We run packing lines inside our customers' factories, and we build and maintain the machines ourselves. Too many sites still stack by hand, so I need a layer palletizer: it takes packs off the line, makes them into layers and builds the stack on a pallet. Count on about 40 a year. Film-wrapped packs, up to 400 mm deep and 280 mm high, arrive at the rear on rollers 580 mm above the floor, from the left as you face the front. A layer weighs up to 150 kg and measures from 950 x 1,100 mm up to the full 1,000 x 1,200 mm pallet. Five layers make a stack, the whole pallet never weighs more than 750 kg, and we need at least two layers a minute.

Operators bring and fetch pallets at the front with a hand pallet truck, and we can't dig pits. Installed, it has to fit 2.6 m wide, 5.5 m long and 3.2 m high. For the road, no section may be longer than 4.5 m, and the total stays under 3 tonnes. It works indoors at 5 to 40 °C. The site gives us 400 V three-phase, 6.5 kW at most, and air at 6 bar. The line's own fence, with a switched gate, closes off the back. People walk up to the front, so the distances in ISO 13855 apply there.

We're a steel fabrication shop. We can't pay for dies or moulds, and any large milling machine is hired by the day, so keep that work short. Parts and labour should come to about €45,000 a machine. Our fitters repair these on site, so wear parts must come from a catalogue.

**Design reasoning**

## What has to move, and how hard

Packs arrive at 580 mm, but the fifth layer goes on top of a stack over a metre high. Something must rise, and the layer must let go without being dropped far. The load cases are:

- **Full pallet:** 750 kg plus a carriage of about 210 kg (estimate, to be weighed) is 9.4 kN, or 2.35 kN a corner.
- **Sliding layer:** 0.4 × 150 kg × 9.81 = 590 N.
- **One row tipping off an edge:** 400 mm packs make three rows to a 1,200 mm layer, so 50 kg, or 490 N.

## Two bays, and a floor that gets out of the way

| Question | Chosen | Turned down |
|---|---|---|
| Raising the layer | Lift table in the rear bay, then a sweep pushes the layer forward | A clamp head. At friction 0.3 on two sides it must squeeze with 1,470 / 0.6 = 2.5 kN, too much for film packs |
| Releasing it | A floor of linked bars that withdraws round a corner and hangs between the bays | A rigid plate. It needs 1.2 m behind the pallet, where the table rises. Moving the rear bay back makes the machine over 5.6 m long |
| Lowering the pallet | Four-chain hoist with a deck 12 mm above the floor | A scissor lift. Folded, it is too high for a pallet truck without a pit |
| Driving four corners | One motor, a cross shaft, two bevel boxes and two line shafts | Four synchronised brake motors. They cost more, and one fault tilts the deck |

The sweep stops 1,455 mm behind the front face and the pallet's rear edge stands at 1,460, so every layer shares the pallet's datum.

## Drives against loads

| Axis | Needs | Has | Speed |
|---|---|---|---|
| Hoist, 15 teeth | 9.4 kN × 45.8 mm = 431 N m | 530 N m | 0.24 m/s |
| Table, 19 teeth | about 280 kg × 9.81 × 57.9 mm = 159 N m | 230 N m | 0.28 m/s |
| Sweep, pusher, 25 teeth | 590 N × 50.7 mm = 30 N m | 60 N m | 0.37 m/s |
| Bar floor, 15 teeth | about 60 kg hanging × 9.81 × 30.5 mm = 18 N m | 54 N m | 0.40 m/s |
| Side plate, two cylinders | 590 N | 754 N at 3 bar | 0.1 m/s |

Each bevel box passes 216 N m and is rated for 360. A 30 mm line shaft carries 2.35 kN on a 75 mm overhang, which is 66 MPa in bending. Its pillow blocks are rated at 19.5 kN. The hoist motor bolts to a plate slid over the cross beam and welded all round, so the whole tube takes its torque. The table, sweep and pusher motors ride on their shafts, held by rubber-bushed torque arms.

The front stop is set by a Tr18 × 4 screw. Its lead angle is 4.5°, against a friction angle of 5.7° at 0.1, so the screw holds without a brake.

## A carriage with no front beam

The truck enters from the front, so the rear beam is the only cross member besides the thin deck. Half the payload acts 250 mm from the middle and the chains pull at 808 mm: 3.7 kN × 558 mm, plus 1.0 kN × 343 mm for the carriage, gives 2.4 kN m. In a 100 × 50 × 8 tube that is about 90 MPa. A 4 mm wall would survive, but the 8 mm wall is half as stiff again, so the uprights lean in less.

Each chain returns inside its 60 mm square guide, out of reach. Acetal rollers on eccentric studs set the carriage to the guides. Slotted chain clamps with jack screws level each corner by 10 mm either way.

One clamp peg may have to carry a whole corner. 2.35 kN on an 8.35 mm lever gives 327 MPa in a 6 × 10 mm peg. S235 would yield, so these clamps are quenched and tempered 42CrMo4.

## Bars that let a layer go gently

Twenty-three bars run at 75 mm pitch. Loose HDPE rolls turn on all but the last, so the floor rolls out from under the layer while the sweep holds it. The lead bar takes each tipping row alone: 490 N spread over the middle 1,000 mm of a 1,522 mm span gives 125 N m. In the 22 × 2.5 tube of the other bars that is 186 MPa, close to the yield of 304. A solid C45 bar sees 120 MPa.

Between the inner links, five 165 mm rolls share 4 mm of end play. They grow about 3.3 mm from 20 to 40 °C.

The bars' ends run in their tracks on sealed ball bearings, 20 × 37 × 9 mm, each pressed onto its pin against a collar. Rollers of our own would be one more wear part that no catalogue has.

## What 40 a year allows

| Family | Material | Process, and what it asks |
|---|---|---|
| Frame, ways, guides | S235 box tube | Sawn, drilled, welded. Thin walls get welded tapped bushes or rivet nuts; through-bolts get sleeves |
| Plates, brackets | S235 | Laser-cut, some folded |
| Panels, cabinet | DC01, mostly 2 mm | Laser-cut, folded, painted |
| Rail beds | S235 | Milled after welding, both seats of an axis in one set-up |
| Floor bars, links | 304, C45, S235, acetal | Sawn and reamed; links cut from sheet |
| Shafts | C45 ground bar | Sawn, keyways milled |
| Table columns | Hardened shaft | Sawn, chamfered |
| Table top, side plates | 304, 3 mm | Laser-cut; side plates folded |
| Chain clamps | 42CrMo4, C45 | Milled |
| Windows | Polycarbonate | Routed |

The price aim settles the frame: welded steel tube, not bolted aluminium profile. Only the sweep and pusher get profile rails. The table runs on four 40 mm columns in eight housed ball bushes, shimmed to suit the welded table. Chains, sprockets, bearings, gearmotors, cylinders and controls are catalogue parts.

## Cables, hoses and the open front

The cabinet sits in the left wall. Most cables leave through its roof, pass two combs and follow the top beams; those for the infeed leave below. A hanging hose loop serves the table. Valves beside the cabinet feed 8 mm air tubes.

A floor scanner guards the pallet opening and a light curtain backs it up. ISO 13855 asks 1,600 × 0.25 + (1,200 − 0.4 × 150) + 100 = 1,640 mm. The field reaches 1,670 mm from the nearest moving piece. That counts only for people who come from in front: the scanner sits level with the front face, so it first sees someone walking along a side wall at the corner, about 300 mm, measured round the post, from the carriage's nearest guide roller. The gate switch of the line's fence is wired into the same safety relay.

## Building and servicing it

1. Weld the frame, mill the rail seats and paint.
2. Bolt on the infeed, a weldment of its own held by four M12 bolts.
3. Set in the bar floor, the carriage with its hoist drive, and the table with its columns.
4. Fit the table's drive, the sweep and the pusher, then close and tension the long chains.
5. Add infeed rollers, side plates and front stop.
6. Fit cabinet, cables and panels; test the stops.

For work under the hoist, four pins through the guides prop the carriage. Plugged holes in the top beams give access for oiling.

## Check against the brief

The model still has guide rollers of our own make on the hoist, where catalogue rollers are needed. Its spec still states 2,200 kg, which must become the weight of its pieces. The line's fence belongs to the site and isn't drawn.

| Target | Verdict |
|---|---|
| 2.6 × 5.5 × 3.2 m | Met: 2.35 × 4.95 × 2.82 m over motors and buttons |
| Road section under 4.5 m | Met: 3.73 m without the infeed |
| Under 3 t | To be tested: the model's pieces add up to about 2,530 kg, without cables |
| 750 kg pallet | Met on hoist torque; deck sag to be tested |
| 150 kg layer | Met: table torque 159 of 230 N m |
| Two layers a minute | To be tested. Table down, push, table up and sweep take 18 s of the 30 s; the rest is for ramps and for the hoist's rise where it has to wait. The change of pallets comes on top and has still to be worked out |
| Layer sizes | Met: 840 to 1,000 wide, 1,000 to 1,200 long |
| Packs 280 high | Met: 27 mm clear under the hoist's reducer |
| Packs 400 deep | Met: 440 mm between the roller bearers. Two waiting rows need 800 mm; on a plate 780 mm deep the second would reach 20 mm back towards the rollers, so theirs is 820 mm deep and gives them 20 mm of play |
| Five layers | Met: with a 150 mm pallet on the deck the stack ends 1,562 mm above the ground; the lowest beam across the opening is at 1,925 mm |
| Rollers at 580 mm, from the left | Met: their tops lie at 580 mm, with the entry on the left and the row stop on the right |
| Pallet truck, no pit | Met: a 100 mm ramp rises 11 mm |
| 400 V, 6.5 kW | To be tested: motor ratings add up to 6.47 kW before losses and controls, so they must not all pull fully at once. The controller must hold back the hoist's rise while the table rises or the sweep pushes (not in the model yet), which leaves ratings of 6.47 − 1.5 − 0.55 = 4.42 kW at most; the draw with losses and controls must still be measured |
| Air at 6 bar | Met: a side plate needs 590 N and gets 754 N at 3 bar |
| 5 to 40 °C | Not shown for the rolls: growth takes 3.3 of 4 mm in the middle and 1.2 of 1.5 mm on each outer roll. What is left must cover sawing and the setting of the links, so the lengths need a tolerance or must be shorter; the rest to be tested |
| ISO 13855 | Missed round the front corners: about 300 of 1,640 mm. Either the fence runs on forward past them, or each side gets a scanner of its own; to ask the buyer which. From in front, to be tested: 30 mm in hand if the machine stops within 0.25 s, the scanner's 60 ms included |
| No dies, little large milling | Met: one set-up for the frame, one for the infeed |
| Catalogue wear parts | Partly missed: the floor's rolls, pins and links and the hoist's guide rollers are our own, but simply sawn, cut or turned. The guide rollers must become catalogue rollers. Each now holds the carriage on two faces of its guide, by its tread and its flange; a plain ball bearing would hold it on one, so a second roller for the other face, with its stud and its room on the carriage, has still to be worked out. To ask the buyer: may the rolls, pins and links stay spares of our own make? |
| €45,000 | Not costed: parts and hours must be priced before release. Served by the single hoist drive, tube frame and catalogue drives |

Weak spots:

- The 8 mm deck hangs between beams 1,160 mm apart. Under an evenly spread full load its free front edge sags about 16 mm. This stays open: if a loaded pallet leans, the deck must become 10 mm thick, which halves the sag.
- A new layer width means unbolting and sliding the side-plate hangers. Only the length is set by motor.
- The rear is open, so the machine is safe only inside the line's fence.

design.py (build123d, millimetres) builds the pieces and their assembly, and ends with product, the parts list, where each made piece names the folder of its shop programs. Part 1 of 7:

FILE: design.py
"""Two-bay layer palletizer. Rows are pushed onto a lift table in the rear bay, raised, swept onto a
floor of bars over the front bay, squared, and dropped on a pallet that a chain hoist steps down."""
import functools
import itertools
import math
from collections import namedtuple

from build123d import *


RIGHT, LEFT, REAR, FRONT, UP, DOWN = (1, 0, 0), (-1, 0, 0), (0, 1, 0), (0, -1, 0), (0, 0, 1), (0, 0, -1)
Tube = namedtuple("Tube", "w h wall")
Chain = namedtuple("Chain", "pitch roller inside width plate waist tooth")
Loop = namedtuple("Loop", "chain teeth span")  # span: pitches between the two sprockets
Clamp = namedtuple("Clamp", "chain length width thick slot peg screw screw_length holes")
Shaft = namedtuple("Shaft", "d half keys")  # keys: (place, length), all in one line
Bearing = namedtuple("Bearing", "bore ring inner outer hub length width foot bolts height")
Gear = namedtuple("Gear", "bore half width offset motor motor_length screw holes")
Sleeve = namedtuple("Sleeve", "bore inner outer")  # a gearbox's hollow shaft; its collar is at the outer end
Window = namedtuple("Window", "length height")
Way = namedtuple("Way", "x top home travel")  # home: the middle between a rail's two blocks


def grid(u, v):
    """The four corners of a rectangle about the origin."""
    return [(a, b) for a in (-u, u) for b in (-v, v)]


def row(count, pitch, middle=0):
    return [middle + pitch * (k - (count - 1) / 2) for k in range(count)]


def pitch_radius(loop):
    return loop.chain.pitch / 2 / math.sin(math.pi / loop.teeth)


def link_count(loop):
    return round(2 * loop.span + loop.teeth)


def chain_back(loop):
    """From the sprocket's axis to the face that a chain clamp is screwed to."""
    return pitch_radius(loop) + loop.chain.plate / 2 + CHAIN_PLAY


def rail_screws(way, every=2):
    """Along a profile rail, from the home of its blocks."""
    return [(0, -y) for y in range(0, way.travel + RAIL_END, every * RAIL_PITCH)]


# ---- Standard parts
CHAIN_12B = Chain(19.05, 12.07, 11.68, 20, 16.1, 12.9, 11.1)  # ISO 606
CHAIN_08B = Chain(12.7, 8.51, 7.75, 15, 11.8, 9.4, 7.2)
CHAIN_06B = Chain(9.525, 6.35, 5.72, 11, 8.2, 7, 5.3)
CHAIN_PLAY = 0.3
HEAVY_CLAMP = Clamp(CHAIN_12B, 76, 56, 24, 24, (6, 10), 8, 35, grid(25, 20))
LEVELLING_CLAMP, LEVELLING = HEAVY_CLAMP._replace(length=96), 10  # its slots give half a pitch each way
LIGHT_CLAMP = Clamp(CHAIN_08B, 50, 44, 20, 18, (3.6, 7), 6, 30, grid(16, 15.5))
UCP206 = Bearing(30, 40, 16, 25, 82, 165, 48, 17, 121, 42.9)
UCP208 = Bearing(40, 52, 19, 30, 98, 184, 54, 18, 137, 49.2)
UCFL205 = Bearing(25, 34, 14, 20, 68, 130, 27, 14, 99, 16)
KEYS = {25: (8, 7, 4), 30: (8, 7, 4), 40: (12, 8, 5)}  # DIN 6885: width, height, depth in the shaft
HUBS = {12: (30, 16, 5, 10), 25: (45, 24, 6, 14), 30: (60, 29, 6, 17), 40: (75, 29, 6, 17)}  # a sprocket's hub by its bore: across, reach, set screw, its place
GRUB_IN, COLLAR, TERMINAL_H, WORM_NECK = 4.5, 12, 35, 25
CLEAR = {4: 4.5, 5: 5.5, 6: 6.6, 8: 9, 10: 11, 12: 13.5, 16: 17.5}  # ISO 273
IDLER_WIDTH, SPACERS, SPACER_DS, TAKE_UP_SLOT, TAKE_UP_END, TAKE_UP_T, LONG_TAKE_UP_T = 18, (21, 46, 76), (30, 50, 50), 44, 36, 10, 15
JACK_OUT, JACK_GAP, JACK_LUG_T, JACK_L = 12, 15, 12, 50  # a jack screw: off its plate, from its tip to its lug, the lug, its length
TORQUE_BUSH_D, TORQUE_BUSH_L, TORQUE_ARM_T, TORQUE_LUG_T = 32, 20, 10, 15
TORQUE_LUG = (TORQUE_BUSH_L + TORQUE_ARM_T) // 2  # from a gearbox's face to the lug that holds its arm
SHIM = 2  # as drawn; chosen at assembly, from none to twice as much
BUFFER_D, BUFFER_H, BUMPER, LUG_HOLE = 75, 50, 20, 24
RAIL_PITCH, RAIL_SEAT, RAIL_W, BLOCK_H, BLOCK_L, BLOCK_HOLES = 60, 9, 20, 30, 78, grid(16, 18)  # profile rail, size 20; every second hole takes a screw
BLOCK_PITCH, BED_W, BED_H, BED_SHOULDER = 100, 30, 7, 3
BLOCK_TOP, RAIL_END = BED_H + BLOCK_H, (BLOCK_PITCH + BLOCK_L) // 2 - 1
SLIDE_HOLES = [(x, y + block) for block in row(2, BLOCK_PITCH) for x, y in BLOCK_HOLES]
BUTTON_HOLE = 22.5  # IEC 60947-5-1
SHEET, LEAD_IN = 2, 0.5
STEP_DOWN, OVERRUN = 2, 10  # packs always slide onto a lower face; sweep and pusher stop short of their far bumpers
SLEEVES = {8: (15, 3), 12: (22, 4)}  # by its bolt: the diameter and wall of the tube that is welded across a box section
BUSH_D = {8: 14, 10: 18, 12: 22}  # by its thread: a tapped bush, welded flush into a tube's wall
BUSH_HOLE = {bolt: d + 0.25 for bolt, d in BUSH_D.items()}
RIVET_HOLE, RIVET_L = {5: 7, 6: 9, 8: 11}, {5: 12, 6: 15, 8: 18}
SLEEVE_HOLE = {bolt: d + 0.25 for bolt, (d, _) in SLEEVES.items()}

# ---- Frame
HALF, LENGTH, FRONT_H, REAR_H = 1050, 3620, 2450, 2650
SILL, INNER_SILL, CROSS_SILL = Tube(120, 70, 5), Tube(70, 70, 4), Tube(160, 70, 5)
FRONT_POST, POST, PANEL_POST = Tube(120, 120, 5), Tube(100, 100, 5), Tube(90, 90, 3)
SILL_X, FRONT_Y = HALF - SILL.w / 2, FRONT_POST.h / 2
BAY_X = HALF - SILL.w
POST_X, MID_Y, REAR_Y = 910, 1750, 3480
POST_IN = POST_X - POST.w / 2
MID_FRONT, MID_BACK, REAR_FRONT, REAR_BACK = MID_Y - POST.h / 2, MID_Y + POST.h / 2, REAR_Y - POST.h / 2, REAR_Y + POST.h / 2
PLATE, PLUG_T, CAP_T, EYE_BOSS_H = 10, 12, 20, 32
FOOT_BOLTS, INNER_SILL_BOLTS, TIE_MOUNTS = grid(42, 17), [(0, -17), (0, 17)], [(445, -30), (1010, -30)]
ROOF_BEAM, ROOF_FRONT_Y, VALANCE_T, VALANCE_BOLTS = Tube(100, 160, 5), 1600, 8, grid(25, 55)
ROOF_Z, POST_TOP = REAR_H - ROOF_BEAM.h / 2, REAR_H - ROOF_BEAM.h
WING = [(0, 0), (270, 0), (270, -250), (245, -250), (215, -445), (0, -445)]
WING_BOLTS = [(250, -45), (250, -155)]
HEAD_BEAM, HEAD_PLATE_H, HEAD_BOLTS = Tube(80, 120, 4), 140, grid(38, 40)
HEAD_Z, HEAD_SCREWS = FRONT_H - 75, [(x, FRONT_H - 105) for x in row(3, 785)]
TOP_BEAM, TOP_BEAM_X, TOP_BEAM_Z = Tube(40, 100, 4), 960, 2390
LEDGE = Tube(60, 30, 3)
WAIST_BEAM, WAIST_Z, WAIST_SCREW = Tube(40, 90, 4), 1890, 24
WAIST_X, WAIST_TOP = BAY_X + WAIST_BEAM.w / 2, WAIST_Z + WAIST_BEAM.h / 2
JOINT_ZS, JOINT_BOLT = (WAIST_Z, HEAD_Z), 40
TIE, TIE_Z, TIE_SCREW = Tube(40, 70, 3), 560, 17
WALL_RAIL, WALL_RAIL_X, WALL_RAIL_ZS, WALL_SCREW_YS = Tube(80, 80, 4), -1008, (280, 395, 1600), row(3, 720, 920)
WALL_SCREWS = [(y, z) for y in WALL_SCREW_YS for z in WALL_RAIL_ZS]
CABLE_TABS = (185, 1010)  # along the front beam, along the right top beam
CABLE_TAB_Z, CABLE_TAB_SCREWS = 2472, (-42, -64)

# ---- Pallet hoist
GUIDE, GUIDE_X, PALLET_Y, GUIDE_HALF = Tube(60, 60, 4), 900, 855, 595
GUIDE_YS = (PALLET_Y - GUIDE_HALF, PALLET_Y + GUIDE_HALF)
GUIDE_SLOT, GUIDE_SLOT_TOP, SOLE_T, CHEEK_T, HOIST_BUFFER_X = 30, 165, 12, 8, 745
HOIST_LOOP, HOIST_Z, HOIST_Y, HOIST_TRAVEL = Loop(CHAIN_12B, 15, 120.5), 2385, 1165, 1840
LINE_X = GUIDE_X - pitch_radius(HOIST_LOOP)  # each chain returns inside its guide
HOIST_IDLER_Z = HOIST_Z - HOIST_LOOP.span * CHAIN_12B.pitch
SHELF_T, LINE_BEARING, HEAVY_WASHER_T = 12, 520, 6
GUIDE_TOP = HOIST_Z - UCP206.height - SHIM - SHELF_T
LINE_SHAFT = Shaft(30, 615, [(-583, 25), (583, 25), (HOIST_Y - PALLET_Y, 50)])
HOIST_GEAR, HOIST_GEAR_X = Gear(40, 110, 140, 160, 196, 430, 12, grid(65, 65)), -550
MOTOR_PLATE_RIM, MOTOR_PLATE_PLAY = 25, 1  # round the cross beam
COUPLING_X, COUPLING_GAP, COUPLING_HUB = 662, 28, 56  # jaw coupling, size 48
COUPLING_KEY = (COUPLING_GAP + COUPLING_HUB) // 2
CROSS_SHAFT = Shaft(40, COUPLING_X - COUPLING_GAP // 2, [(COUPLING_KEY - COUPLING_X, 50), (COUPLING_X - COUPLING_KEY, 50), (HOIST_GEAR_X + 70, 100)])
BEVEL_BOLT, BEVEL_FOOT, OIL_HOLE, OIL_YS = 115, TOP_BEAM_X - TOP_BEAM.w / 2 - LINE_X, 45, (220, HOIST_Y, GUIDE_YS[1])
BEVEL_HALF, BEVEL_NECK, MITRE = 70, 120, (40, 60)  # a case of 140; the mitre gears' inner and outer radius
BEVEL_INPUT, BEVEL_OUTPUT = Shaft(CROSS_SHAFT.d, 178, [(150, 50)]), Sleeve(LINE_SHAFT.d, -BEVEL_HALF, BEVEL_HALF + COLLAR)
DECK_T, DECK_HALF, DECK_FRONT, DECK_BACK = 8, 680, -655, 705
PALLET_W, PALLET_L, PALLET_PLAY, RAMP_L, RAMP_T, RAMP_NOSE = 1000, 1200, 14, 100, 12, 1  # ISO 6780 pallet
PALLET_GUIDE, FLARE_L, FLARE_ANGLE, FLARE_R, FLARE_AT = (6, 60), 205, 18, 30, -440
DECK_Z, RAMP_W = HOIST_TRAVEL + RAMP_T - DECK_T, PALLET_W // 2
CARRIAGE_BEAM, ARM_T, UPRIGHT_T, UPRIGHT_H = Tube(100, 50, 4), 20, 15, 220
CARRIAGE_REAR_BEAM = Tube(CARRIAGE_BEAM.w, CARRIAGE_BEAM.h, 8)
ARM_Z = DECK_Z + DECK_T + CARRIAGE_BEAM.h
UPRIGHT_X, UPRIGHT_Z = LINE_X - chain_back(HOIST_LOOP), ARM_Z + ARM_T
HOIST_CLAMP, HOIST_JACK = 18.5 * CHAIN_12B.pitch, 22  # below the line shaft; its jack screw, beside the chain
ROLLER_D, ROLLER_Y, ROLLER_ZS, STUD_D, STUD_L, ROLLER_BOSS = 44, 52.8, (80, 195), 25, 40, 60
FLANGE_D, STUD_HEAD, STUD_HEAD_H, STUD_FLATS, ECCENTRIC, ROLLER_SHIM = 68, 33, 8, 27, 3, 4
ROLLER_FLANGE = GUIDE_X - GUIDE.w / 2 - round(UPRIGHT_X) - ROLLER_BOSS - 1
SERVICE_PIN_X, SERVICE_PIN_Z, SERVICE_PIN_YS = -15.5, 1700, row(4, 36, 474)  # one for each guide
PROP, PROP_L, PROP_GAP, PROP_Z = 30, 96, 4, 143

# ---- Bar floor
FLOOR_LOOP, FLOOR_MOTOR_LOOP, FLOOR_MOTOR_ANGLE = Loop(CHAIN_08B, 15, 119.5), Loop(CHAIN_08B, 15, 14), -42
BAR_D, BAR_WALL, BAR_HALF, BAR_PITCH, BARS, LOWEST_BAR_Z = 22, 2.5, 742, 75, 23, 700
PIN_D, PIN_SEAT, PIN_COLLAR, PIN_END, LINK_T = 18, 20, (9.5, 14.5), 32, 4  # collar and end: from the bar's end
BAR_ROLLER_BORE, BAR_ROLLER_D, BAR_ROLLER_W = 20, 37, 9  # ball bearing 61904
LINK_XS = row(2, LINK_T + 0.5, BAR_HALF + LINK_T + 0.75)
PIN_KNURL = PIN_SEAT + 2 * LINK_T + 1  # from an anchor pin's tip, through the bar and the outer link
STRAP_X, STRAP_T, STRAP_GRIP, STRAP_TOP, STRAP_MOUTH, ANCHOR_T = 422, 15, 0.15, 11.5, 10, 12
OUTER_STRAP_X, ROLL_D, ROLL_WALL, ROLL_PLAY = STRAP_X + STRAP_T + 1, 25, 1.2, 0.75
MIDDLE_ROLLS, MIDDLE_ROLL_L = 5, 165  # short lengths, with room to grow when warm, stay free on a bar that sags
MIDDLE_ROLL_XS = row(MIDDLE_ROLLS, (2 * STRAP_X - STRAP_T + MIDDLE_ROLL_L) / (MIDDLE_ROLLS + 1))
CORNER_Y, CORNER_Z, CORNER_R, CORNER_LEG = 1772, 1895, 60, 60
FLOOR_Z, HANG_Y = CORNER_Z + CORNER_R, CORNER_Y + CORNER_R
TRACK, TRACK_X, TRACK_FRONT, TRACK_FOOT = Tube(25, 50, 5), 780, 60, 340
TRACK_BRACKET_ZS, TRACK_BRACKET_T, TRACK_SCREW = (690, 1070, 1440, 1800), 5, HANG_Y - MID_BACK
SADDLE_Y, SADDLE_SCREW, SADDLE_T, BRACKET_ROWS = 1240, 60, 3, (-10, 10)
FRONT_BRACKET_HOLES = [(x, v) for x in (955, 1025) for v in BRACKET_ROWS]
TRACK_TIE, BRIDGE_TUBE, TRACK_STOP_L, TRANSFER_Z = Tube(40, 60, 3), Tube(40, 40, 3), 30, 1972
TRACK_STOP_X, BRIDGE_Z, TRANSFER_W = TRACK_X - (TRACK.w + TRACK.wall) / 2, 1949, 120
FLOOR_SHUT, FLOOR_OPEN, FLOOR_CHAIN_X, FLOOR_DRIVE_X = 1125, -175, 715, 795
FLOOR_CLAMP = 97.5 * CHAIN_08B.pitch  # below the corner shaft
FLOOR_SHAFT = Shaft(25, 857, [(-705, 25), (705, 25), (805, 25)])
FLOOR_GEAR, FLOOR_GEAR_X = Gear(25, 72, 95, 0, 150, 220, 8, grid(50, 50)), 885
FLOOR_MOTOR = Vector(0, CORNER_Y, CORNER_Z) + Vector(REAR).rotate(Axis.X, FLOOR_MOTOR_ANGLE) * FLOOR_MOTOR_LOOP.span * CHAIN_08B.pitch
FIELD_INVERTER, FIELD_INVERTER_SCREW = (1935, 1605), 70

# ---- Table lift
LIFT_LOOP, LIFT_Y, LIFT_CHAIN_X, LIFT_BEARING_X, RISER_H = Loop(CHAIN_12B, 19, 118.5), 2550, 1000, 926, 45
LIFT_Z = REAR_H + RISER_H + UCP208.height
LIFT_GEAR, MOTOR_PLATE_T = Gear(40, 75, 156, 90, 176, 370, 10, grid(52, 52)), 12
LIFT_GEAR_X, LIFT_EYE = TORQUE_LUG_T + TORQUE_LUG - POST_IN, (0, 180)  # the eye of its torque arm
LIFT_SHAFT = Shaft(40, 1012, [(-988, 32), (988, 32), (LIFT_GEAR_X + 65, 50)])
COLUMN_D, COLUMN_YS, COLUMN_RAIL, COLUMN_FOOT, SOCKET_SCREW, SOCKET_T = 40, row(2, 300, LIFT_Y), Tube(100, 60, 5), 430, 36, 10
COLUMN_PLAY, SOCKET_HOLE, SOCKET_GRUB = 8, 11, 24  # the sockets are bolted down where the table leads them
TABLE_Z, TABLE_DOWN, TABLE_UP, TABLE_HALF, TABLE_SHEET = 770, -200, 1210, (590, 620), 3
RIB, RIB_XS, TABLE_BEAM, TABLE_BEAM_YS = Tube(40, 30, 2), row(5, 275), Tube(80, 80, 4), row(2, 500, LIFT_Y)
TABLE_BEAM_Z = TABLE_Z - TABLE_SHEET - RIB.h - TABLE_BEAM.h / 2
BUSH_HEIGHT, BUSH_RISE, BUSH_HOLES, TABLE_CHEEK_T, TABLE_CHEEK_H = 40, 20, grid(40, 30), 12, 230
BUSH_W, BUSH_L, BUSH_PITCH = 102, 90, 160  # SC40UU, two to a column
TABLE_CHEEK_X, TABLE_CHEEK_Z = POST_X - BUSH_HEIGHT - SHIM, TABLE_Z + 25
LIFT_CLAMP, LIFT_BUFFER_Y = 99.5 * CHAIN_12B.pitch, 2600
SMALL_LOOP, ENCODER_ANGLE, ENCODER_CHAIN_X = Loop(CHAIN_06B, 15, 12), -20, 1036
ENCODER = Vector(0, LIFT_Y, LIFT_Z) + Vector(REAR).rotate(Axis.X, ENCODER_ANGLE) * SMALL_LOOP.span * CHAIN_06B.pitch
ENCODER_SCREW, ENCODER_BOLTS, ENCODER_BRACKET_T = 18, [(2640, 2560), (2640, 2620)], 5
CABLE_BRIDGE, CABLE_BRIDGE_Y, CABLE_BRIDGE_Z, BRIDGE_POST_T, BRIDGE_BOLT = Tube(30, 15, 2), 2715, 2740, 4, 38

# ---- Sweep
SWEEP_LOOP, SWEEP_Y, SWEEP_CHAIN_X, SWEEP_TRAVEL = Loop(CHAIN_08B, 25, 150.5), 3470, 760, 1750
WAY_BEAM, SLIDE_T, SLIDE_CLAMP = Tube(60, 100, 4), 15, 6.5 * CHAIN_08B.pitch
SWEEP_WAY_X, SWEEP_WAY_TOP, SWEEP_WAY_FRONT = POST_IN - WAY_BEAM.w / 2, 2270, 1495
SWEEP_HOME, SWEEP_Z = SWEEP_Y - SLIDE_CLAMP, SWEEP_WAY_TOP + BLOCK_TOP + SLIDE_T + chain_back(SWEEP_LOOP)
SWEEP_WAY = Way(SWEEP_WAY_X, SWEEP_WAY_TOP, SWEEP_HOME - 16, SWEEP_TRAVEL)
SLIDE_GEAR, SLIDE_EYE, SWEEP_GEAR_X = Gear(25, 56, 90, -50, 136, 280, 8, grid(38, 38)), (140, 80), -650
SWEEP_SHAFT = Shaft(25, 857, [(-750, 25), (750, 25), (SWEEP_GEAR_X + 45, 50)])
SWEEP_BRIDGE, PUSH_BAR, SWEEP_ARM_X, SWEEP_BAR_Y, SWEEP_BAR_Z = Tube(80, 60, 3), Tube(40, 40, 3), 440, 3215, 2065

# ---- Squaring plates and front stop
CROSS_BEAM, CROSS_BEAM_Z = Tube(80, 80, 5), 2395
SQUARING_X, SQUARING_Z, SQUARING_H, SQUARING_L, SQUARING_T, YOKE_T, YOKE_W = 600, 2000, 250, 1150, 3, 25, 40  # as set, the plates close to 1000 apart
GUIDE_ROD_D, GUIDE_ROD_L, GUIDE_ROD_Y, GUIDE_ROD_Z, ROD_BUSH_FLANGE, ROD_BUSH_HOLES = 25, 280, 62, 2145, 8, grid(18, 18)
CYLINDER_ZS, CYLINDER_HOLES, STROKE, ROD_OUT, PORTS = (2060, 2205), grid(19, 19), 100, 30, (-16.5, -188.5)  # ISO 15552, bore 40
ELBOW, REEDS, REED_OUT = (24, 14), (-52, -153), 29
CYLINDER_X, HANGER_T, HANGER_PITCH = SQUARING_X + SQUARING_T + YOKE_T + ROD_OUT, 10, 50
HANGER_BUSHES = row(3, HANGER_PITCH, 60)  # two take the bolts: with its slot a hanger is set for any layer from 840 to 1000 wide
STOP_Y, STOP_TRAVEL, STOP_Z, STOP_ROD_X, STOP_LEAD, STOP_CHAIN_Y = 255, 200, 2410, 145, 4, -30
STOP_L, STOP_ROD_D, SLIDER_BUSH_D, SLIDER_BUSH_L, SCREW_D, NUT_D, SCREW_SHOULDER = 800, 25, 32, 40, 18, 28, 3.5
STOP_MOTOR_Z = STOP_Z + SMALL_LOOP.span * CHAIN_06B.pitch
STOP_SPAN = PALLET_Y - CROSS_BEAM.w / 2 - HEAD_BEAM.w
STOP_GEAR, SET_COLLAR = Gear(12, 55, 70, 0, 108, 125, 6, grid(37, 37)), Sleeve(STOP_ROD_D, 0, 16)
SLIDER, SLIDER_SCREWS, NUT_SCREW, STOP_HANGER_T = (360, 120, 60), grid(70, 18), 19, 15
SLIDER_Y = STOP_Y - SQUARING_T - STOP_HANGER_T - SLIDER[1] / 2
GUARD_HALF, GUARD_DEEP, GUARD_ZS, GUARD_SCREWS = 50, 60, (2375, 2570), [(x, z) for x in (-66, 66) for z in (2392, 2432)]

# ---- Infeed and row pusher
PUSHER_LOOP, PUSHER_Y, PUSHER_CHAIN_X, PUSHER_TRAVEL = Loop(CHAIN_08B, 25, 118.5), 4685, 465, 1310
PUSHER_WAY_X, STAND_TOP, PUSHER_ARM_X, PUSHER_BAR_Y, PUSHER_BAR_Z = 560, 440, 610, 4480, 660
PUSHER_HOME, PUSHER_Z = PUSHER_Y - SLIDE_CLAMP, STAND_TOP + BLOCK_TOP - chain_back(PUSHER_LOOP)
PUSHER_WAY = Way(PUSHER_WAY_X, STAND_TOP, PUSHER_HOME + BLOCK_PITCH / 2, PUSHER_TRAVEL)
STRINGER, STRINGER_X = Tube(40, 60, 3), 350
PUSHER_GEAR_X = STRINGER_X - STRINGER.w // 2 - TORQUE_LUG_T - TORQUE_LUG
DOCK_Z, DOCK_GAP, DOCK_BOLTS = STAND_TOP - WAY_BEAM.h - COLUMN_RAIL.h / 2, 5, [(0, -25), (0, 25)]
PUSHER_SHAFT = Shaft(25, 527, [(-455, 25), (455, 25), (PUSHER_GEAR_X - 45, 50)])
INFEED_Y, INFEED_HALF, INFEED_D, INFEED_PITCH, GROOVES, GROOVE_D = 4220, 220, 50, 100, (165, 190), 39  # leaves 820 in front for two waiting rows of 400
BEARER, BEARER_HALF, BEARER_YS, BEARER_SCREW = Tube(35, 75, 4), 595, (3225, 3590, INFEED_Y - INFEED_HALF), (570, 20)
BEARER_Z, ROW_STOP_X, ROW_STOP_T, ROW_EYE_Z = STAND_TOP + STRINGER.h + BEARER.h / 2, 505, 8, 605
ROW_PLATE_Z = BEARER_Z + BEARER.h / 2 + TABLE_SHEET
INFEED_XS, INFEED_Z = row(11, INFEED_PITCH, -50), ROW_PLATE_Z + STEP_DOWN - INFEED_D / 2
METER_XS, METER_T, COUNT_EYE = row(3, INFEED_PITCH, -765), 6, (-500, INFEED_Y + INFEED_HALF - 10)  # the next pack waits on the metering rollers, clear of the pusher
ZONES = {0: (1,), 3: (2, 4), 6: (5, 7), 9: (8, 10), 12: (11, 13)}  # each motor roller, and the rollers that it drives; the last zone meters
ROW_PLATE_SCREWS = [(x, y - BEARER_SCREW[1]) for x in row(2, 2 * BEARER_SCREW[0]) for y in BEARER_YS]

# ---- Rear stand
STAND_Y, STAND_X, STAND_LEG, STAND_RAIL, STAND_LOW_Z = 4830, 850, Tube(40, 40, 3), Tube(40, 50, 3), 175
FOOT_LUG_ZS, FOOT_LUG_T, FOOT_Y = (60, 330), 15, STAND_Y - 42
FENCE_X, FENCE_ZS, FENCE_POST = 730, (585, 625), Tube(50, 40, 3)

# ---- Panels and operator stations
PANEL_POST_X, PANEL_POST_YS, PANEL_TOP = HALF - PANEL_POST.w / 2, (1765, 3465), 2475
PANEL_GAP = 4  # at each panel's front edge, taken up by shims
FASCIA_ZS, FASCIA_SCREW_X, FASCIA_SCREW_ZS = (2015, 2305), 1028, (2058, 2262)
BACK_FASCIA_SCREWS = [(x, 2520) for x in row(4, 520)]
FRONT_PANEL_ZS, FRONT_PANEL_SCREWS = (205, 1815), (300, 1010, 1720)
REAR_PANEL_ZS, REAR_PANEL_SCREWS, MOTOR_NOTCH = (632, PANEL_TOP), (750, 1220, 2000, 2380), (2065, 1535, 1910)
SKIRT_ZS, SKIRT_SCREWS, SKIRT_KNOB = (425, 620), (460, 585), (2780, 500)
FRONT_WINDOW, FRONT_WINDOWS = Window(1215, 535), [(925, 650), (925, 1375)]
UPPER_WINDOW, UPPER_WINDOW_AT = Window(975, 720), (2648, 1930)
LOWER_WINDOW, LOWER_WINDOW_AT = Window(1150, 580), (2560, 1100)
WINDOW_R, RIM, RIM_LAP, PANE_INSET, PANE_T = 80, 24, 8, 14, 4
BOX_Z, BOX_DEEP, BOX_SEAM, BOX_BUTTON, BOX_SCREWS = 1305, 55, 36, 22, [(-28, 52), (28, -52)]
STRIP_Y, STRIP_Z, STRIP_ZS = 1655, 1310, (1392, 1320, 1265, 1210)
SCREEN_Y, SCREEN_Z, SCREEN_CUT, SELECTORS, REAR_STOP_Z = 3280, 1497, (180, 112), [(3235, 1380), (3325, 1380)], 1302
SCREEN_SCREWS, GROMMET_HOLE, POST_CABLE_Z, TOWER_CABLE = grid(97, 63), 15, 2250, (3390, 1640)
TOWER_OUT, TOWER_Z, TOWER_SCREWS, TIER_Z, TIER_H, CONTACT_DEEP = 42, 1720, (-35, -65), 325, 62, 40

# ---- Cabinet, air and sensors
CABINET_BACK, CABINET_DEEP, CABINET_Y, CABINET_HALF, CABINET_Z, CABINET_H = -860, 250, 992, 422, 995, 1120
CABINET_SCREW, FAN_AT, VENT_AT, FAN_SCREWS, SIDE_GLAND = 300, (455, 90), (-420, 140), grid(52.5, 52.5), (-125, 115)
CABINET_GAP = WALL_RAIL_ZS[2] - WALL_RAIL_ZS[1] - WALL_RAIL.h - CABINET_H
GLAND_US, FLOOR_GLAND_US, GLAND_DEEP, GLAND_HOLE, INLET_IN = row(11, 35, -205), (-380, -340), 215, 20.5, 14
BOSS_H, BOSSES, CHASSIS_T = 15, grid(360, 490), 3
CHASSIS_FACE = SHEET + BOSS_H + CHASSIS_T
DIN_VS, DUCT_VS, DIN_SCREWS = (400, 185, -400), (295, 70, -295), (-335, 335)
INVERTER_US, INVERTER_V, INVERTER_H, INVERTER_SCREW, RESISTOR_US = row(5, 115, -70), -110, 190, 110, (340, 255)
INVERTER_SCREWS = [(u, v) for u in (*INVERTER_US, *RESISTOR_US) for v in row(2, 2 * INVERTER_SCREW, INVERTER_V)]
CABINET_SCREWS = [(u, CABINET_BACK - WALL_RAIL_X) for u in (-CABINET_SCREW, CABINET_SCREW)]
DOOR_LAP, LATCH_V, LATCH_U, ISOLATOR_AT, EARTH_AT = 12, 300, 365, (240, 400), (280, -480)
LATCH_CAM, LATCH_SCREWS, DOOR_LUG_T, LEAF_T = 40, [(0, -23), (0, 57)], 12, 4
HINGE_V, HINGE_OUT, HINGE_L, HINGE_SCREW, HINGE_ROWS, DOOR_SWING = 310, 8, 40, 40, (10, 30), 120
DOOR_GAP, ISOLATOR_DEEP, INVERTER_DEEPS, FRAME_EARTH = 4, 75, (165, 165, 145, 145, 145), (0, CABINET_BACK - WALL_RAIL_X)
DOOR_VENT, DOOR_VENTS = 224, [(-100, -400), (-100, 400)]
AIR_BOX, AIR_BOX_Y, AIR_BOX_Z, AIR_BOX_SCREW = (115, 240, 100), 350, 890, 180
MANIFOLD_SCREWS, VALVES, AIR_UNIT_AT, AIR_UNIT_SCREW, AIR_PORT = [(0, -70), (0, 70)], (20, -20), (290, 1110), 14, 27
AIR_BOX_SCREWS = [(AIR_BOX_Y - GUIDE_YS[0], v) for v in (-AIR_BOX_SCREW, AIR_BOX_SCREW)]
AIR_UNIT_SCREWS = [(AIR_UNIT_AT[0], z) for z in row(2, 2 * AIR_UNIT_SCREW, AIR_UNIT_AT[1])]
HATCH, HATCH_AT, AIR_COVER_T, AIR_COVER_SCREWS, AIR_FEED, DUMP_LEAD = Window(340, 580), (320, 925), 6, grid(150, 310), (330, 945), (330, 835)
VALVE_CABLE = (CABINET_Z + SIDE_GLAND[0] - AIR_BOX_Z, SIDE_GLAND[1] - CABINET_BACK - BAY_X)
SPLITTER_X, SPLITTER, SPLITTER_SCREWS, SPLITTER_PORTS = 760, (100, 40, 22), (-42, 42), row(4, 16)
COMB_ZS, COMB_SCREWS, COMB_PITCH, COMB_WAYS = (1950, 2350), [(-25, -22), (25, -22)], 14, 10
SENSOR_SCREWS, SENSOR_OFF, SENSOR_T, SENSOR_L = (-22, -40), 30, 3, 75
SENSOR_RISE, ENTRY_EYE_Z, STACK_EYE, TABLE_EYE, LEVEL_EYE_X = BED_H + 5, 1790, (-975, 372), (0, 40), 850
HOIST_WORK, HOIST_LIMIT = -70, -64  # where an empty pallet takes its layer; the final limit, 8 short of the floor's links
HOIST_SENSOR_Z = UPRIGHT_Z + UPRIGHT_H + HOIST_LIMIT
LIGHT_X, LIGHT_Z, LIGHT_L = 951, 920, 1650  # the light curtain, behind the front posts
LIGHT_SCREWS = [(0, v) for v in row(2, LIGHT_L + 24)]
SCANNER_Z, SCANNER_SCREWS = 150, [(-62, -40), (-95, -40)]  # the plane of the floor scanner, at the foot of the right front post
JUNCTION_SCREW, JUNCTION_DEEP, JUNCTION_Z, JUNCTION_Y, TABLE_JUNCTION, TABLE_EYE_OUT = 55, 110, 1250, 4190, (-255, 30), 25
HOSE_D, HOSE_YS, HOSE_Z, HOSE_TOP = 34, (1855, 2200), 1660, 1800


# ======== Sketches and features that many pieces share
STEEL, SHEET_STEEL, STAINLESS, CARBON_STEEL, ACETAL = "mild steel S235", "steel DC01", "stainless steel 304", "steel C45", "acetal (POM)"
WHITE, BLACK, DARK, GREY = "#eceef1 paint", "black paint", "#34363a paint", "#a9adb3 paint"
PIECES = {}


def listed(make, **entry):
    make.title = make.__name__[5:].replace("_", " ").capitalize()
    PIECES[make.title] = entry
    return functools.cache(make)


def made(material, finish, **more):
    return lambda make: listed(make, folder=make.__name__[5:], material=material, finish=finish, **more)


def bought(name, material, finish, grams, threads=(), **more):
    return lambda make: listed(make, bought=name, material=material, finish=finish, grams=grams, threads=list(threads), **more)


def thread(d, start, end, pitch=None, male=False):
    coarse = {4: 0.7, 5: 0.8, 6: 1, 8: 1.25, 10: 1.5, 12: 1.75, 16: 2, 20: 2.5}
    return {"male": male, "d": d, "pitch": pitch or coarse[d], "from": list(start), "to": list(end)}


def prism(sketch, axis, start, end, mode=Mode.ADD):
    """Extrudes a sketch along an axis. Its coordinates are y, z across X; x, z across Y; x, y across Z."""
    plane, way = {"X": (Plane.YZ.offset(start), RIGHT), "Y": (Plane.XZ.offset(-start), REAR), "Z": (Plane.XY.offset(start), UP)}[axis]
    extrude(plane * sketch, amount=end - start, dir=way, mode=mode)


def cut(sketch, axis, start, end):
    prism(sketch, axis, start, end, Mode.SUBTRACT)


def holes(d, points, axis, start, end):
    cut(circles(d, points), axis, start, end)


def circles(d, points=((0, 0),), bore=0):
    with BuildSketch() as sketch:
        with Locations(*points):
            Circle(d / 2)
            if bore:
                Circle(bore / 2, mode=Mode.SUBTRACT)
    return sketch.sketch


def rect(u0, u1, v0, v1, r=0):
    return pads(abs(u1 - u0), abs(v1 - v0), r, [((u0 + u1) / 2, (v0 + v1) / 2)])


def pads(w, h, r=0, points=((0, 0),)):
    with BuildSketch() as sketch:
        with Locations(*points):
            RectangleRounded(w, h, r) if r else Rectangle(w, h)
    return sketch.sketch


def slots(length, width, points=((0, 0),), angle=0):
    with BuildSketch() as sketch:
        with Locations(*points):
            SlotOverall(length, width, rotation=angle)
    return sketch.sketch


def outline(points, r=0):
    with BuildSketch() as sketch:
        Polygon(*points, align=None)
        if r:
            fillet(sketch.vertices(), r)
    return sketch.sketch


def box_section(tube):
    with BuildSketch() as sketch:
        RectangleRounded(tube.w, tube.h, 2 * tube.wall)
        RectangleRounded(tube.w - 2 * tube.wall, tube.h - 2 * tube.wall, tube.wall, mode=Mode.SUBTRACT)
    return sketch.sketch


def channel_section(size):
    """The back on the origin, the flanges toward minus."""
    with BuildSketch() as sketch:
        Rectangle(size.w, size.h, align=(Align.MAX, Align.CENTER))
        with Locations((-size.wall, 0)):
            Rectangle(size.w, size.h - 2 * size.wall, align=(Align.MAX, Align.CENTER), mode=Mode.SUBTRACT)
    return sketch.sketch


def folded(points, t):
    """The section of a sheet with square bends. The points follow one face; the metal lies to their left."""
    radius, face = t if t < 3 else 1.5 * t, [Vector(p) for p in points]
    runs = [(b - a).normalized() for a, b in zip(face, face[1:])]
    lefts = [Vector(-run.Y, run.X) * t for run in runs]
    back = [p + a + b for p, a, b in zip(face, [Vector(), *lefts], [*lefts, Vector()])]
    with BuildSketch() as sketch:
        Polygon(*[(p.X, p.Y) for p in face + back[::-1]], align=None)
        for k in range(1, len(runs)):
            outer, inner = (face[k], back[k]) if runs[k - 1].cross(runs[k]).Z > 0 else (back[k], face[k])
            fillet(sketch.vertices().sort_by_distance(inner)[0], radius)
            fillet(sketch.vertices().sort_by_distance(outer)[0], radius + t)
    return sketch.sketch


def turned(*points):
    """Revolves an outline of (diameter, z) about Z."""
    revolve(Plane.XZ * outline([(d / 2, z) for d, z in points]), Axis.Z)


def shifted(points, u, v):
    return [(a + u, b + v) for a, b in points]


def torque_arm(gear, eye):
    with BuildPart() as arm:  # the gearmotor rides on its shaft, and only a rubber bush in this eye keeps it from turning
        reach, width = Vector(eye), round(0.6 * gear.half)
        prism(pads(2 * gear.half - 6, 2 * gear.half - 6, 15), "Z", -TORQUE_ARM_T, 0)
        prism(slots(reach.length + width, width, [reach / 2], math.degrees(math.atan2(reach.Y, reach.X))), "Z", -TORQUE_ARM_T, 0)
        prism(circles(TORQUE_BUSH_D + 20, [eye]), "Z", -TORQUE_ARM_T, 0)
        holes(gear.bore + 12, [(0, 0)], "Z", -TORQUE_ARM_T, 0)
        holes(CLEAR[gear.screw], gear.holes, "Z", -TORQUE_ARM_T, 0)
        holes(TORQUE_BUSH_D, [eye], "Z", -TORQUE_ARM_T, 0)  # H7
    return arm.part


def torque_lug(sketch):
    with BuildPart() as lug:  # about the eye of a torque arm
        prism(sketch, "Z", -TORQUE_LUG - TORQUE_LUG_T, -TORQUE_LUG)
        holes(12, [(0, 0)], "Z", -TORQUE_LUG - TORQUE_LUG_T, 0)
    return lug.part


# ---- The path of the floor's bars
def on_track(s):
    """(y, z) at s along the track, from the start of the corner: forward is negative."""
    if s <= 0:
        return (CORNER_Y + s, FLOOR_Z)
    turn = min(s / CORNER_R, math.pi / 2)
    return (CORNER_Y + CORNER_R * math.sin(turn), CORNER_Z + CORNER_R * math.cos(turn) - (s - turn * CORNER_R))


def bars_from(s, way=1):
    """The middles of all bars, one link apart along the track."""
    points = [on_track(s)]
    while len(points) < BARS:
        s += way * BAR_PITCH
        while (short := BAR_PITCH - math.dist(on_track(s), points[-1])) > 1e-7:
            s += way * short
        points.append(on_track(s))
    return points[::way]


def link_angles(points):
    return [math.degrees(math.atan2(b[1] - a[1], b[0] - a[0])) for a, b in zip(points, points[1:])]


BAR_POINTS = bars_from(CORNER_R * math.pi / 2 + CORNER_Z - LOWEST_BAR_Z, -1)
LEAD_BAR_Y = BAR_POINTS[0][0]


# ======== Frame
@made(STEEL, WHITE)
def make_sill():
    with BuildPart() as sill:
        prism(box_section(SILL), "Y", 0, LENGTH)
    return sill.part


@made(STEEL, WHITE)
def make_inner_sill():
    with BuildPart() as sill:
        prism(box_section(INNER_SILL), "Y", 0, LENGTH - MID_FRONT)
    return sill.part


@made(STEEL, WHITE)
def make_cross_sill():
    with BuildPart() as sill:
        prism(box_section(CROSS_SILL), "X", -POST_IN, POST_IN)
    return sill.part


def tube_plug(tube, screw, points):
    with BuildPart() as plug:  # welded into the tube's end
        prism(pads(tube.w - 2 * tube.wall - 0.3, tube.h - 2 * tube.wall - 0.3, tube.wall + 1), "Z", -PLUG_T, 0)
        holes(screw, points, "Z", -PLUG_T, 0)
    return plug.part


@made(STEEL, WHITE)
def make_sill_plug():
    return tube_plug(SILL, 10, FOOT_BOLTS)


@made(STEEL, WHITE)
def make_inner_sill_plug():
    return tube_plug(INNER_SILL, 8, INNER_SILL_BOLTS)


@made(STEEL, WHITE)
def make_roof_plug():
    return tube_plug(ROOF_BEAM, 12, VALANCE_BOLTS)


@made(STEEL, WHITE)
def make_foot_plate():
    with BuildPart() as plate:
        prism(pads(SILL.w + 4, SILL.h, 3), "Z", 0, PLATE)
        holes(CLEAR[10], FOOT_BOLTS, "Z", 0, PLATE)
        holes(PLATE, [(0, 0)], "Z", 0, PLATE)
    return plate.part


def front_post(side):
    with BuildPart() as post:
        prism(box_section(FRONT_POST), "Z", SILL.h, FRONT_H - CAP_T)
        holes(BUSH_HOLE[10], shifted(HEAD_BOLTS, 0, HEAD_Z), "Y", -FRONT_Y, 0)
        holes(RIVET_HOLE[8], [(side * (FASCIA_SCREW_X - SILL_X), z) for z in FASCIA_SCREW_ZS], "Y", -FRONT_Y, 0)
        holes(BUSH_HOLE[8], shifted(FRONT_BRACKET_HOLES, -SILL_X, FLOOR_Z), "Y", 0, FRONT_Y)
        holes(5, shifted(LIGHT_SCREWS, side * (LIGHT_X - SILL_X), LIGHT_Z), "Y", 0, FRONT_Y)
        if side > 0:
            holes(GROMMET_HOLE, [(0, POST_CABLE_Z)], "X", -FRONT_Y, 0)
            holes(GROMMET_HOLE, [(0, BOX_Z + BOX_BUTTON)], "Y", -FRONT_Y, 0)
            holes(4, shifted(BOX_SCREWS, 0, BOX_Z), "Y", -FRONT_Y, 0)
            holes(5, [(-u - FRONT_Y, SCANNER_Z + v) for u, v in SCANNER_SCREWS], "X", -FRONT_Y, 0)
            holes(6, [(PANEL_POST_X - SILL_X, z) for z in FRONT_PANEL_SCREWS], "Y", 0, FRONT_Y)
        else:
            holes(4, [(FRONT_POST.w / 2 + u, ENTRY_EYE_Z) for u in SENSOR_SCREWS], "Y", 0, FRONT_Y)
    return post.part


@made(STEEL, WHITE)
def make_right_front_post():
    return front_post(1)


@made(STEEL, WHITE)
def make_left_front_post():
    return front_post(-1)


@made(STEEL, WHITE)
def make_post_cap():
    with BuildPart() as cap:
        prism(pads(FRONT_POST.w, FRONT_POST.h, 2 * FRONT_POST.wall), "Z", -CAP_T, 0)
        holes(20, [(0, 0)], "Z", -CAP_T, 0)
    return cap.part


@made(STEEL, WHITE)
def make_middle_post():
    with BuildPart() as post:
        prism(box_section(POST), "Z", SILL.h, POST_TOP)
        holes(BUSH_HOLE[10], [(0, z + v) for z in JOINT_ZS for v in (-JOINT_BOLT, JOINT_BOLT)], "Y", -POST.h, 0)
        holes(BUSH_HOLE[8], [(0, z) for z in row(2, 2 * TIE_SCREW, TIE_Z)], "Y", -POST.h, 0)
        holes(BUSH_HOLE[12], [(CORNER_Y - MID_Y, z) for z in row(2, UCFL205.bolts, CORNER_Z)], "X", -POST.w, POST.w)
        holes(5, [(0, z) for z in row(2, 2 * JUNCTION_SCREW, JUNCTION_Z)], "Y", 0, POST.h)
    return post.part


@made(STEEL, WHITE)
def make_rear_post():
    with BuildPart() as post:
        prism(box_section(POST), "Z", SILL.h, POST_TOP)
        holes(BUSH_HOLE[12], [(SWEEP_Y - REAR_Y, z) for z in row(2, UCFL205.bolts, SWEEP_Z)], "X", -POST.w, POST.w)
        holes(BUSH_HOLE[12], shifted(DOCK_BOLTS, 0, DOCK_Z), "Y", 0, POST.h)
    return post.part


@made(STEEL, WHITE)
def make_middle_panel_post():
    with BuildPart() as post:
        prism(box_section(PANEL_POST), "Z", SILL.h, PANEL_TOP)
        holes(RIVET_HOLE[6], [(0, z) for z in FRONT_PANEL_SCREWS], "Y", -PANEL_POST.h, 0)
        holes(RIVET_HOLE[6], [(0, z) for z in REAR_PANEL_SCREWS], "Y", 0, PANEL_POST.h)
        holes(RIVET_HOLE[6], [p for z in COMB_ZS for p in shifted(COMB_SCREWS, 0, z)], "X", -PANEL_POST.w, 0)
        holes(RIVET_HOLE[6], [(0, z) for z in SKIRT_SCREWS], "X", -PANEL_POST.w, PANEL_POST.w)
    return post.part


@made(STEEL, WHITE)
def make_rear_panel_post():
    with BuildPart() as post:
        prism(box_section(PANEL_POST), "Z", SILL.h, PANEL_TOP)
        holes(RIVET_HOLE[6], [(0, z) for z in REAR_PANEL_SCREWS], "Y", -PANEL_POST.h, 0)
        holes(RIVET_HOLE[6], [(0, z) for z in SKIRT_SCREWS], "X", -PANEL_POST.w, PANEL_POST.w)
        holes(RIVET_HOLE[6], [(0, TOWER_Z + v) for v in TOWER_SCREWS], "X", 0, PANEL_POST.w)
    return post.part


@made(STEEL, WHITE)
def make_roof_side_beam():
    with BuildPart() as beam:
        prism(box_section(ROOF_BEAM), "Y", ROOF_FRONT_Y + ROOF_BEAM.w / 2, REAR_BACK)
        holes(BUSH_HOLE[8], [(0, y + v) for y in COLUMN_YS for v in (-SOCKET_SCREW, SOCKET_SCREW)], "Z", -ROOF_BEAM.h, 0)
        holes(RIVET_HOLE[8], [(0, CABLE_BRIDGE_Y + BRIDGE_BOLT)], "Z", 0, ROOF_BEAM.h)
    return beam.part


@made(STEEL, WHITE)
def make_roof_front_beam():
    with BuildPart() as beam:
        prism(box_section(ROOF_BEAM), "X", VALANCE_T - HALF, HALF - VALANCE_T)
        holes(5, TIE_MOUNTS, "Z", 0, ROOF_BEAM.h)
    return beam.part


@made(STEEL, WHITE)
def make_roof_rear_beam():
    with BuildPart() as beam:
        prism(box_section(ROOF_BEAM), "X", -POST_IN, POST_IN)
        holes(5, shifted(BACK_FASCIA_SCREWS, 0, -ROOF_Z), "Y", 0, ROOF_BEAM.w)
    return beam.part


@made(STEEL, WHITE)
def make_valance():
    with BuildPart() as plate:  # covers the lift chain beside the roof beam
        prism(rect(ROOF_FRONT_Y - ROOF_BEAM.w / 2, REAR_BACK, POST_TOP, REAR_H, 3), "X", -VALANCE_T / 2, VALANCE_T / 2)
        holes(CLEAR[12], shifted(VALANCE_BOLTS, ROOF_FRONT_Y, ROOF_Z), "X", -VALANCE_T, VALANCE_T)
        holes(8, ENCODER_BOLTS, "X", -VALANCE_T, VALANCE_T)
    return plate.part


@made(STEEL, WHITE)
def make_wing_plate():
    with BuildPart() as plate:  # corner gusset, with docking bolts for the line's fence
        prism(outline(WING, 5), "Y", -PLATE / 2, PLATE / 2)
        holes(10, WING_BOLTS, "Y", -PLATE, PLATE)
    return plate.part


@made(STEEL, WHITE)
def make_eye_boss():
    with BuildPart() as boss:
        prism(circles(60), "Z", 0, EYE_BOSS_H)
        holes(20, [(0, 0)], "Z", 0, EYE_BOSS_H)
    return boss.part


def tapped_bush(bolt):
    with BuildPart() as bush:  # welded all round and ground flush; its thread is run through again after painting
        prism(circles(BUSH_D[bolt]), "Z", -1.5 * bolt, 0)
        holes(bolt, [(0, 0)], "Z", -1.5 * bolt, 0)
    return bush.part


@made(STEEL, WHITE)
def make_small_bush():
    return tapped_bush(8)


@made(STEEL, WHITE)
def make_middle_bush():
    return tapped_bush(10)


@made(STEEL, WHITE)
def make_large_bush():
    return tapped_bush(12)


def crush_sleeve(bolt, tube):
    d, wall = SLEEVES[bolt]
    with BuildPart() as sleeve:  # takes the bolt's pull, so that the box section isn't squeezed flat
        prism(circles(d, bore=d - 2 * wall), "Z", -tube.w, 0)
    return sleeve.part


@made(STEEL, WHITE)
def make_short_sleeve():
    return crush_sleeve(8, WAIST_BEAM)


@made(STEEL, WHITE)
def make_long_sleeve():
    return crush_sleeve(8, CROSS_BEAM)


@made(STEEL, WHITE)
def make_wide_sleeve():
    return crush_sleeve(12, TOP_BEAM)


@made(STAINLESS, "stainless steel")
def make_stainless_sleeve():
    return crush_sleeve(8, BRIDGE_TUBE)


@made(STEEL, WHITE)
def make_top_beam():
    with BuildPart() as beam:
        prism(box_section(TOP_BEAM), "Y", FRONT_POST.h, MID_FRONT - PLATE)
        holes(SLEEVE_HOLE[12], [(y, HOIST_Z - TOP_BEAM_Z) for y in row(2, 2 * BEVEL_BOLT, HOIST_Y)], "X", -TOP_BEAM.w, TOP_BEAM.w)
        holes(OIL_HOLE, [(y, HOIST_Z - TOP_BEAM_Z) for y in OIL_YS], "X", -TOP_BEAM.w, TOP_BEAM.w)  # to oil the bevel box and the chains
        holes(RIVET_HOLE[6], [(CABLE_TABS[1], CABLE_TAB_Z - PLATE - TOP_BEAM_Z + v) for v in CABLE_TAB_SCREWS], "X", 0, TOP_BEAM.w)
    return beam.part


@made(STEEL, WHITE)
def make_ledge():
    with BuildPart() as beam:
        prism(box_section(LEDGE), "Y", FRONT_POST.h, MID_FRONT - PLATE)
    return beam.part


@made(STEEL, WHITE)
def make_waist_beam():
    with BuildPart() as beam:
        prism(box_section(WAIST_BEAM), "Y", FRONT_POST.h, MID_FRONT - PLATE)
        holes(SLEEVE_HOLE[8], shifted(grid(GUIDE_HALF, WAIST_SCREW), PALLET_Y, 0), "X", -WAIST_BEAM.w, WAIST_BEAM.w)
        holes(RIVET_HOLE[8], [(0, y) for y in row(2, SADDLE_SCREW, SADDLE_Y)], "Z", 0, WAIST_BEAM.h)
    return beam.part


@made(STEEL, WHITE)
def make_joint_plate():
    with BuildPart() as plate:
        prism(rect(-25, 90, -75, 75, 4), "Y", -PLATE / 2, PLATE / 2)
        holes(CLEAR[10], [(0, -JOINT_BOLT), (0, JOINT_BOLT)], "Y", -PLATE, PLATE)
    return plate.part


@made(STEEL, WHITE)
def make_tie_bar():
    with BuildPart() as tie:
        prism(box_section(TIE), "X", -POST_X - 20, POST_X + 20)
        holes(SLEEVE_HOLE[8], grid(POST_X, TIE_SCREW), "Y", -TIE.w, TIE.w)
    return tie.part


@made(STEEL, WHITE)
def make_wall_rail():
    with BuildPart() as rail:
        prism(box_section(WALL_RAIL), "Y", FRONT_POST.h, PANEL_POST_YS[0] - PANEL_POST.h / 2)
        holes(RIVET_HOLE[6], [(y, 0) for y in WALL_SCREW_YS], "X", -WALL_RAIL.w, 0)
        holes(RIVET_HOLE[8], [(0, y) for y in row(3, CABINET_SCREW, CABINET_Y)], "Z", -WALL_RAIL.h, WALL_RAIL.h)
        holes(4, [(STACK_EYE[0] - WALL_RAIL_X + u, STACK_EYE[1]) for u in SENSOR_SCREWS], "Z", 0, WALL_RAIL.h)
        holes(12.5, [(0, y) for y in SERVICE_PIN_YS], "Z", -WALL_RAIL.h, WALL_RAIL.h)  # the service pins are kept here
    return rail.part

@made(STEEL, WHITE)
def make_cross_beam():
    with BuildPart() as beam:
        half, screw = TOP_BEAM_X - TOP_BEAM.w / 2, STOP_Z - CROSS_BEAM_Z
        prism(box_section(CROSS_BEAM), "X", -half, half)
        holes(BUSH_HOLE[10], [(side * (CYLINDER_X + u), 0) for side in (-1, 1) for u in HANGER_BUSHES], "Z", -CROSS_BEAM.h, 0)
        holes(SLEEVE_HOLE[8], [(-STOP_ROD_X, screw), (STOP_ROD_X, screw)], "Y", -CROSS_BEAM.w, CROSS_BEAM.w)
        holes(38, [(x, HOIST_Z - CROSS_BEAM_Z) for x in (-LINE_X, LINE_X)], "Y", -CROSS_BEAM.w, CROSS_BEAM.w)
        holes(5, [(x + u, 0) for x in (-SPLITTER_X, SPLITTER_X) for u in SPLITTER_SCREWS], "Y", -CROSS_BEAM.w, 0)
        holes(18, [(0, screw)], "Y", -CROSS_BEAM.w, 0)  # H7, for the lead screw's bush
    return beam.part


@made(STEEL, WHITE)
def make_head_plate():
    with BuildPart() as plate:
        ear, top, low = GUARD_HALF + 8, STOP_MOTOR_Z + 52, FRONT_H - HEAD_PLATE_H
        prism(outline([(-HALF, low), (HALF, low), (HALF, FRONT_H), (ear, FRONT_H), (ear, top), (-ear, top), (-ear, FRONT_H), (-HALF, FRONT_H)], 5), "Y", -PLATE, 0)
        holes(CLEAR[10], shifted(HEAD_BOLTS, -SILL_X, HEAD_Z) + shifted(HEAD_BOLTS, SILL_X, HEAD_Z), "Y", -PLATE, 0)
        holes(CLEAR[8], [*HEAD_SCREWS, (-STOP_ROD_X, STOP_Z), (STOP_ROD_X, STOP_Z)], "Y", -PLATE, 0)
        holes(18, [(0, STOP_Z)], "Y", -PLATE, 0)  # H7, for the lead screw's bush
        holes(24, [(0, STOP_MOTOR_Z)], "Y", -PLATE, 0)
        holes(CLEAR[6], shifted(STOP_GEAR.holes, 0, STOP_MOTOR_Z), "Y", -PLATE, 0)
        holes(6, GUARD_SCREWS + [(CABLE_TABS[0], CABLE_TAB_Z + v) for v in CABLE_TAB_SCREWS], "Y", -PLATE, 0)
    return plate.part


@made(STEEL, WHITE)
def make_head_beam():
    with BuildPart() as beam:
        middle = FRONT_H - HEAD_BEAM.h / 2
        prism(box_section(HEAD_BEAM), "X", 1 - BAY_X, BAY_X - 1)
        holes(BUSH_HOLE[8], shifted(HEAD_SCREWS, 0, -middle), "Y", -HEAD_BEAM.w, 0)
        holes(SLEEVE_HOLE[8], [(x, STOP_Z - middle) for x in (-STOP_ROD_X, STOP_ROD_X)], "Y", -HEAD_BEAM.w, HEAD_BEAM.w)
        holes(SCREW_D + 10, [(0, STOP_Z - middle)], "Y", -HEAD_BEAM.w, HEAD_BEAM.w)  # the lead screw passes freely
    return beam.part


@made(STEEL, DARK)
def make_cable_tab():
    with BuildPart() as tab:  # holds the cables down on a beam
        prism(folded([(3, -76), (3, 0), (-90, 0)], 3), "Y", -24, 24)
        holes(CLEAR[6], [(0, v) for v in CABLE_TAB_SCREWS], "X", 0, 3)
        holes(CLEAR[8], [(0, -18)], "X", 0, 3)  # for a cable tie
    return tab.part


# ======== Pallet hoist
@made(STEEL, WHITE)
def make_hoist_guide():
    with BuildPart() as guide:  # its +x face looks out of the bay
        prism(box_section(GUIDE), "Z", SOLE_T, GUIDE_TOP)
        cut(slots(2 * GUIDE_SLOT_TOP, GUIDE_SLOT, angle=90), "X", -GUIDE.w, 0)  # the idler reaches in here
        holes(BUSH_HOLE[8], [(0, z) for z in row(2, 2 * WAIST_SCREW, WAIST_Z)], "X", 0, GUIDE.w)
        holes(RIVET_HOLE[6], [(0, z) for z in row(2, 2 * AIR_BOX_SCREW, AIR_BOX_Z)], "X", 0, GUIDE.w)
        holes(4, [(-GUIDE.w / 2 - 10 - u, HOIST_SENSOR_Z) for u in SENSOR_SCREWS], "Y", 0, GUIDE.h)
        holes(12.5, [(SERVICE_PIN_X, SERVICE_PIN_Z)], "Y", -GUIDE.h, GUIDE.h)  # a service pin here props the carriage
    return guide.part


@made(STEEL, BLACK)
def make_guide_sole():
    with BuildPart() as sole:
        prism(rect(HOIST_BUFFER_X - GUIDE_X - 40, GUIDE.w / 2, -45, 45, 8), "Z", 0, SOLE_T)
        holes(12, [(HOIST_BUFFER_X - GUIDE_X, 0)], "Z", 0, SOLE_T)
    return sole.part


@made(STEEL, BLACK)
def make_guide_cheek():
    with BuildPart() as cheek:  # about the idler's axis, which a slot lets down to tension the chain
        back = BAY_X - LINE_X - 1
        prism(outline([(-45, SOLE_T), (back, SOLE_T), (back, 190), (back - 18, 190), (back - 18, 36), (22, 36), (22, 122), (-22, 122), (-22, 40), (-45, 30)], 4), "Y", -CHEEK_T / 2, CHEEK_T / 2)
        cut(slots(TAKE_UP_SLOT, CLEAR[16], [(0, HOIST_IDLER_Z)], 90), "Y", -CHEEK_T, CHEEK_T)
    return cheek.part


@made(STEEL, WHITE)
def make_bearing_shelf():
    with BuildPart() as shelf:  # on top of a guide
        half, block = BAY_X - LINE_X, GUIDE_HALF - LINE_BEARING
        prism(outline([(-half, 15), (half - 17, 15), (half - 17, -40), (half, -40), (half, block + 35), (-half, block + 35)], 4), "Z", -SHELF_T / 2, SHELF_T / 2)
        holes(12, [(x, block) for x in row(2, UCP206.bolts)], "Z", -SHELF_T, SHELF_T)
    return shelf.part


@made(STAINLESS, "stainless steel")
def make_bearing_shim():
    with BuildPart() as shim:  # the bevel box is bolted first; each pillow block is then shimmed and slid to where the shaft lies
        prism(pads(UCP206.length - 14, UCP206.width, 4), "X", -UCP206.height - SHIM, -UCP206.height)
        holes(CLEAR[12], [(y, 0) for y in row(2, UCP206.bolts)], "X", -UCP206.height - SHIM, 0)
    return shim.part


@made(STEEL, WHITE)
def make_stop_lug():
    with BuildPart() as lug:  # ends the run of a slide
        prism(rect(-18, 18, 0, LUG_HOLE + 11, 2), "Y", -PLATE / 2, PLATE / 2)
        holes(6, [(0, LUG_HOLE)], "Y", -PLATE, PLATE)
    return lug.part


@made(STEEL, WHITE)
def make_hoist_motor_plate():
    with BuildPart() as plate:  # slid over the cross beam, and welded to it all round from both sides
        beam_y, beam_z = PALLET_Y - HOIST_Y, CROSS_BEAM_Z - HOIST_Z
        front, (low, high) = beam_y - CROSS_BEAM.w / 2 - MOTOR_PLATE_RIM, row(2, CROSS_BEAM.h + 2 * MOTOR_PLATE_RIM, beam_z)
        prism(outline([(front, low), (-90, -90), (90, -90), (90, 90), (-90, 90), (front, high)], 6), "X", 0, MOTOR_PLATE_T)
        cut(pads(CROSS_BEAM.w + MOTOR_PLATE_PLAY, CROSS_BEAM.h + MOTOR_PLATE_PLAY, 8, [(beam_y, beam_z - MOTOR_PLATE_PLAY / 2)]), "X", 0, MOTOR_PLATE_T)
        holes(HOIST_GEAR.screw + 5, HOIST_GEAR.holes, "X", 0, MOTOR_PLATE_T)  # wide, to line the shaft up with the bevel boxes
        cut(slots(300 + HOIST_GEAR.bore + 10, HOIST_GEAR.bore + 10, [(0, 150)], 90), "X", 0, MOTOR_PLATE_T)  # the shaft comes in from above
    return plate.part
